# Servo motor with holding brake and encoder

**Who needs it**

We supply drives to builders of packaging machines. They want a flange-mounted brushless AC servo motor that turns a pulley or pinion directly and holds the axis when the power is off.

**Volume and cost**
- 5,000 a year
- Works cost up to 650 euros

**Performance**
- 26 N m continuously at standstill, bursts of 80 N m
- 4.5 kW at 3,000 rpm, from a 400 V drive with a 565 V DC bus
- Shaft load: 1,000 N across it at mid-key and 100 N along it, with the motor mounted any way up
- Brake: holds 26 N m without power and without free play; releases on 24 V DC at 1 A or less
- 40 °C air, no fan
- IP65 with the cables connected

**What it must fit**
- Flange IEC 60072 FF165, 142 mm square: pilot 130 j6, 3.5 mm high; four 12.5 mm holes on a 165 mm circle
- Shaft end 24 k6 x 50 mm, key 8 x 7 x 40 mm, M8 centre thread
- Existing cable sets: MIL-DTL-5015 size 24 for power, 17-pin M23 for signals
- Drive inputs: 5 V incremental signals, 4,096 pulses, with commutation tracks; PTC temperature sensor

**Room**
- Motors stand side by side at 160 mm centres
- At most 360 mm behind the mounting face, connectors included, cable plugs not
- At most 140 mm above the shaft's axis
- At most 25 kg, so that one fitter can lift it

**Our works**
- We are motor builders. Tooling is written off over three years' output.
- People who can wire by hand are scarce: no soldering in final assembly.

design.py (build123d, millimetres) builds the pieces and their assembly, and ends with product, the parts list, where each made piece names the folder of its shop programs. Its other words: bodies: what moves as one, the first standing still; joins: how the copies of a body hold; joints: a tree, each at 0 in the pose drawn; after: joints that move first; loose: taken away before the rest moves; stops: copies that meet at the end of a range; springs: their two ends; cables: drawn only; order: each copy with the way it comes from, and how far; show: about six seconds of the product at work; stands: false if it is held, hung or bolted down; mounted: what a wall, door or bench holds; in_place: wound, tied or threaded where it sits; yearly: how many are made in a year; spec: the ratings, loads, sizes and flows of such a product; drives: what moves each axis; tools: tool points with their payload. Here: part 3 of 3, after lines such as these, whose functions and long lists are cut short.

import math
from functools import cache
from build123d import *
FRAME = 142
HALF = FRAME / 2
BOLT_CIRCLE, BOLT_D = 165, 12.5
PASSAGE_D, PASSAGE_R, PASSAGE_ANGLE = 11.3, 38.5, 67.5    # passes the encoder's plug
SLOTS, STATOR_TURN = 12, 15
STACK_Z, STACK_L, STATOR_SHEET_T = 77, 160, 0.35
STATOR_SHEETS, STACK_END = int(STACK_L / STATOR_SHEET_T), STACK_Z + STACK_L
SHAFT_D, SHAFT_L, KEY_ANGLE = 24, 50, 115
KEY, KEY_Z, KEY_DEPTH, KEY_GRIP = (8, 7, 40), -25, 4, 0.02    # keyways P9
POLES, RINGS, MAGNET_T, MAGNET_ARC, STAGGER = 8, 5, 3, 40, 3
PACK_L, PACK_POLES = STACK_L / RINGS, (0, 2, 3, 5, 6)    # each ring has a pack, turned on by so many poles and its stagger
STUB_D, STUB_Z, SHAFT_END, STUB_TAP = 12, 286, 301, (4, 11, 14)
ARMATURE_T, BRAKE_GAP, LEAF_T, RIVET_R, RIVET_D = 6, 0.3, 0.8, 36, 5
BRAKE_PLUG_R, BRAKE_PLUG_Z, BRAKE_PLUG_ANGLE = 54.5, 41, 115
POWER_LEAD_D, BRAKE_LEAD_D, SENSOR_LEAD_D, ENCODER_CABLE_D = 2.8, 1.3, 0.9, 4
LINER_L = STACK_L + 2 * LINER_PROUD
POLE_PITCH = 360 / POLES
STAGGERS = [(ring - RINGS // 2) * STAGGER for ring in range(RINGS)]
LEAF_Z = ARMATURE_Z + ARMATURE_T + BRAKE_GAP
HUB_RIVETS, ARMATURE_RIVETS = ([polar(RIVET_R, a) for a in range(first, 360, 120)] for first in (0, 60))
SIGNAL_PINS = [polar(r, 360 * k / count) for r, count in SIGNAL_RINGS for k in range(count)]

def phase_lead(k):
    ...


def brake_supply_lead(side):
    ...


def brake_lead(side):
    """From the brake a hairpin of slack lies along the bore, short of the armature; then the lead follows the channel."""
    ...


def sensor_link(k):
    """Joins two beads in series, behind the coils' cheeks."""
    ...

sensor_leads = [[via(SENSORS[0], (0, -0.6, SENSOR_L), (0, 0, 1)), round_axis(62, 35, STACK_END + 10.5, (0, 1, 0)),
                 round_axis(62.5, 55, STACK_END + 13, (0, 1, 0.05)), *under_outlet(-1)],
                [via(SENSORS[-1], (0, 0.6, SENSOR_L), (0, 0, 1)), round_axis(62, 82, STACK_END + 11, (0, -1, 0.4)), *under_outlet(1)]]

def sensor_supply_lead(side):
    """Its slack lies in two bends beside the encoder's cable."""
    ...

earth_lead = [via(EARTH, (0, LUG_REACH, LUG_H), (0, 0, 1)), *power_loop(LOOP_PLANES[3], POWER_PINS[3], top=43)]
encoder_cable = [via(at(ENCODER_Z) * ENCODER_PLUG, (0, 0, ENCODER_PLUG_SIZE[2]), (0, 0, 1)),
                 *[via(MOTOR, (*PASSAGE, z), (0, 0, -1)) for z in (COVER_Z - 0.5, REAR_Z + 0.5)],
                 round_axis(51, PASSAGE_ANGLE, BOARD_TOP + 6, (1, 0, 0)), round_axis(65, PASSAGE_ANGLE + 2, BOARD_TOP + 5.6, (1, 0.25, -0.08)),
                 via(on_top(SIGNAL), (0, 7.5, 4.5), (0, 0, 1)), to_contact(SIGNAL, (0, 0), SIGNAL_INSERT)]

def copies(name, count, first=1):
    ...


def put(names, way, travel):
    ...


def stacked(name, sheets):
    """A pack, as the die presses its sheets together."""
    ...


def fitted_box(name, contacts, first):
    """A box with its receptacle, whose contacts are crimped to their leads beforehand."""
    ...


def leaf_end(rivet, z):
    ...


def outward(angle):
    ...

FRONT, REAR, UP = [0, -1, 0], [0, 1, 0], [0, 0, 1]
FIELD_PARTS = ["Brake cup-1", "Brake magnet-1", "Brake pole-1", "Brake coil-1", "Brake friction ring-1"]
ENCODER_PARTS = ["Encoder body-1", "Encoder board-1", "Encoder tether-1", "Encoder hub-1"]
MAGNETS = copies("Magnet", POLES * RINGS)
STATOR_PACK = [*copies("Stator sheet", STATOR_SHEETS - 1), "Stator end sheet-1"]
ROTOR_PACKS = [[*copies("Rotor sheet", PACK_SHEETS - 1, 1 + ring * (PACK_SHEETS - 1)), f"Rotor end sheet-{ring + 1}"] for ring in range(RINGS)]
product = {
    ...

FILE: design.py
    # The leaf is bent 0.3 further than it sits when released: it pulls with 220 N on the closed brake, and with 110 N on the open one.
    "springs": [{"copy": "Brake spring-1", "from": ["rotor", leaf_end(HUB_RIVETS[0], LEAF_Z)],
                 "to": ["armature", leaf_end(ARMATURE_RIVETS[0], LEAF_Z - BRAKE_GAP)]}],
    # 80 turns a phase give 1.7 N m/A: 26 N m at 15.3 A, and 95 N m at 62 A as the teeth begin to saturate.
    # In air of 40 C the housing then reaches 107 C and the winding 130 C: under the 145 C trip, and class F's 155.
    # The brake's magnet sends 1.9 mWb through both poles and closes it with 2400 N; with the coil on, the leaf opens it.
    # The field stands still, and the armature that it pulls turns with the rotor.
    "drives": [
        {"joint": "rotor", "by": ["Coil-1", "Magnet-1"], "rated": 26, "peak": 95, "speed": 18000, "brake": True},
        {"joint": "brake", "by": ["Brake cup-1", "Brake armature-1"], "rated": 2400, "peak": 2400, "speed": 5, "with": "rotor"},
    ],
    "tools": [{"on": "Shaft-1", "at": [0, KEY_Z, HALF], "payload_kg": 100}],
    # Rails, all from the drive in its cabinet, which holds the fuses and the stop button that cuts the drive and the brake's supply:
    #   motor: 400 V three-phase from a 565 V bus, 15.3 A, 62 A for 200 ms; power receptacle, three ETFE leads of 2.5 mm2, plug, header, board, coils
    #   earth: power receptacle, one lead of 2.5 mm2, lug on a bare spot of the housing; bare joint faces and serrated washers bond the rest
    #   brake: 24 V 0.85 A from the drive's brake output; power receptacle, plug, outlet, two PTFE leads of 0.5 mm2 in the channel, plug
    #   encoder: 5 V 0.1 A and six line pairs to the drive's feedback input; signal receptacle, screened cable over the board's cover, plug
    #   thermistors: 2.5 V from the drive's temperature input; signal receptacle, plug, outlet, three double-sleeved beads in series
    "cables": [
        *[{"d": POWER_LEAD_D, "finish": f"{colour} plastic", "through": phase_lead(k)} for k, colour in enumerate(("black", "blue", "red"))],
        {"d": POWER_LEAD_D, "finish": "#9dbb2a plastic", "through": earth_lead},
        *[{"d": BRAKE_LEAD_D, "finish": f"{colour} plastic", "through": lead(side)}
          for lead in (brake_supply_lead, brake_lead) for side, colour in ((1, "red"), (-1, "blue"))],
        {"d": ENCODER_CABLE_D, "finish": "grey plastic", "through": encoder_cable},
        *[{"d": SENSOR_LEAD_D, "finish": "white plastic", "through": lead}
          for lead in (sensor_supply_lead(1), sensor_supply_lead(-1), *sensor_leads, sensor_link(0), sensor_link(1))],
    ],
    "order": [
        stacked("stator pack", STATOR_PACK),
        *[stacked(f"rotor pack {ring + 1}", pack) for ring, pack in enumerate(ROTOR_PACKS)],
        {"group": "stator", "steps": [
            {"put": ["@stator pack"]},
            put(copies("Slot liner", SLOTS), REAR, LINER_L + 5),
            put(copies("Tooth end cap", SLOTS), FRONT, 20),
            put(copies("Tooth end cap", SLOTS, SLOTS + 1), REAR, 20),
            *[{"put": [name], "in_place": "wound"} for name in copies("Coil", SLOTS)],
            put(copies("Slot wedge", SLOTS), REAR, LINER_L + 25),
            put(copies("Thermistor", 3), REAR, 40),
            put("Winding board-1", REAR, 20),
            put(["Phase header-1", *copies("Phase terminal", 3)], REAR, 15),
            put("Board cover-1", REAR, 20)]},
        {"group": "rear end", "steps": [
            {"put": ["Rear shield-1"]},
            put("Shield O-ring-2", FRONT, 25),
            *[put(name, FRONT, 25) for name in ("Wave washer-2", "Wave washer-1")]]},
        {"group": "front end", "steps": [
            {"put": ["Front shield-1"]},
            put("Shield O-ring-1", REAR, 20),
            put("Spring pin-3", REAR, 15),
            put(["Front bearing outer-1", "Front bearing inner-1"], REAR, 25),
            put("Bearing shim-1", REAR, 15),
            put(FIELD_PARTS, REAR, 20),
            put(copies("Brake washer", 6), REAR, 30),
            put(copies("Brake screw", 6), REAR, 40),
            put("Brake plug-1", outward(BRAKE_PLUG_ANGLE + 90), 45)]},
        {"group": "rotor", "steps": [
            {"put": ["Shaft-1"]},
            put("Front balance ring-1", REAR, SHAFT_END - STACK_Z + 15),
            put("Core key-1", outward(KEY_ANGLE), 25),
            *[put(f"@rotor pack {ring + 1}", REAR, SHAFT_END - STACK_Z + 5 - ring * PACK_L) for ring in range(RINGS)],
            put("Balance ring-1", REAR, SHAFT_END - STACK_END + 5),
            *[put(name, outward(KEY_ANGLE + (k % POLES + 0.5) * POLE_PITCH + STAGGERS[k // POLES]), 20) for k, name in enumerate(MAGNETS)],
            {"put": ["Rotor wrap-1"], "in_place": "wound"},
            put("Brake shim-1", FRONT, 120),
            put("Brake key-1", outward(KEY_ANGLE), 35),
            put(["Brake hub-1", "Brake spring-1", "Brake armature-1"], FRONT, 120),
            put("Brake shim-2", FRONT, 95),
            put("Circlip-1", FRONT, 95),
            put(["Rear bearing inner-1", "Rear bearing outer-1"], REAR, 50),
            put("@front end", FRONT, 110),
            put("Collar-1", FRONT, 70)]},
        {"group": "cover", "steps": [{"put": ["Encoder cover-1"]}, put("Cover O-ring-1", FRONT, 15)]},
        fitted_box("Power", [*copies("Power contact", 4), *copies("Brake contact", 2)], 1),
        fitted_box("Signal", copies("Signal contact", len(SIGNAL_PINS)), 5),
        # The housing is heated to 180 C to take the stator, with 0.3 of play; so were the balance rings for their short seats
        {"put": ["Housing-1"]},
        put("@stator", REAR, 230),
        put("Spring pin-1", FRONT, 15),
        put("Spring pin-2", REAR, 15),
        # With both ends open, the brake's leads are threaded along their channel; they and the thermistors' leads click into the outlets
        put(["Brake outlet-1", "Sensor outlet-1"], UP, 15),
        put("Box gasket-1", UP, 15),
        # Each box is held aside on the 35 mm of slack in its leads while they are plugged in, and the encoder's plug goes down its port
        put(["Phase plug-1", *copies("Phase sleeve", 3)], UP, 35),
        put(["Brake supply plug-1", "Sensor plug-1"], UP, 15),
        *[put(name, UP, 20) for name in ("Earth lug-1", "Earth washer-1", "Earth screw-1")],
        put("@power end", UP, 35),
        put(copies("Power box washer", 4), UP, 55),
        put(copies("Power box screw", 4), UP, 65),
        put("@signal end", UP, 55),
        put(copies("Signal box washer", 4), UP, 55),
        put(copies("Signal box screw", 4), UP, 65),
        # The rear shield goes on over the encoder's plug; no other lead ties it
        put("@rear end", REAR, 50),
        put(copies("Rear screw", 8), REAR, 25),
        put("Grommet-1", REAR, 20),
        # The brake's lead is plugged in while the rotor is 60 mm short of home and its socket stands outside the housing
        put("@rotor", FRONT, 320),
        put(copies("Flange screw", 8), FRONT, 40),
        put("Lip seal-1", FRONT, 65),
        put(ENCODER_PARTS, REAR, 35),
        put("Encoder washer-1", REAR, 15),
        put("Encoder screw-1", REAR, 25),
        put("Encoder plug-1", outward(PASSAGE_ANGLE), 20),
        # Direct current holds the rotor on a pole, and the encoder is turned in its slots to the edge of its U track
        put(copies("Tether screw", 2), REAR, 35),
        put("@cover", REAR, 35),
        put(copies("Cover screw", 4), REAR, 35),
        put("Rating label-1", [1, 0, 0], 15),
        put("Box label-1", UP, 15),
        put("Heat sign-1", UP, 15),
        put("Output key-1", outward(KEY_ANGLE), 25),
        put("Shaft cap-1", FRONT, 60),
    ],
    "show": [
        {"move": {"cap": 70}, "seconds": 1},
        {"move": {"brake": BRAKE_GAP}, "seconds": 0.3},
        {"move": {"rotor": 90}, "seconds": 0.7},
        {"move": {"rotor": -180}, "seconds": 1},
        {"move": {"rotor": 1080}, "seconds": 2.7},
        {"move": {"brake": 0}, "seconds": 0.3},
    ],
    "stands": False,
    "mounted": ["Front shield-1"],
    "spec": {"grams": 22500, "size": [FRAME, None, None], "volts": 400, "watts": 4500, "ip": 65,
             "mates": [["Front shield-1", f"PCD {BOLT_CIRCLE}"], ["Shaft-1", "M8"]],
             "loads": [{"on": "Shaft-1", "newtons": 1000, "way": [0, 0, -1], "at": [0, KEY_Z, HALF]},
                       {"on": "Shaft-1", "newtons": 100, "way": REAR, "at": [0, -SHAFT_L, HALF]},
                       {"joint": "rotor", "newton_metres": 26}]},
}
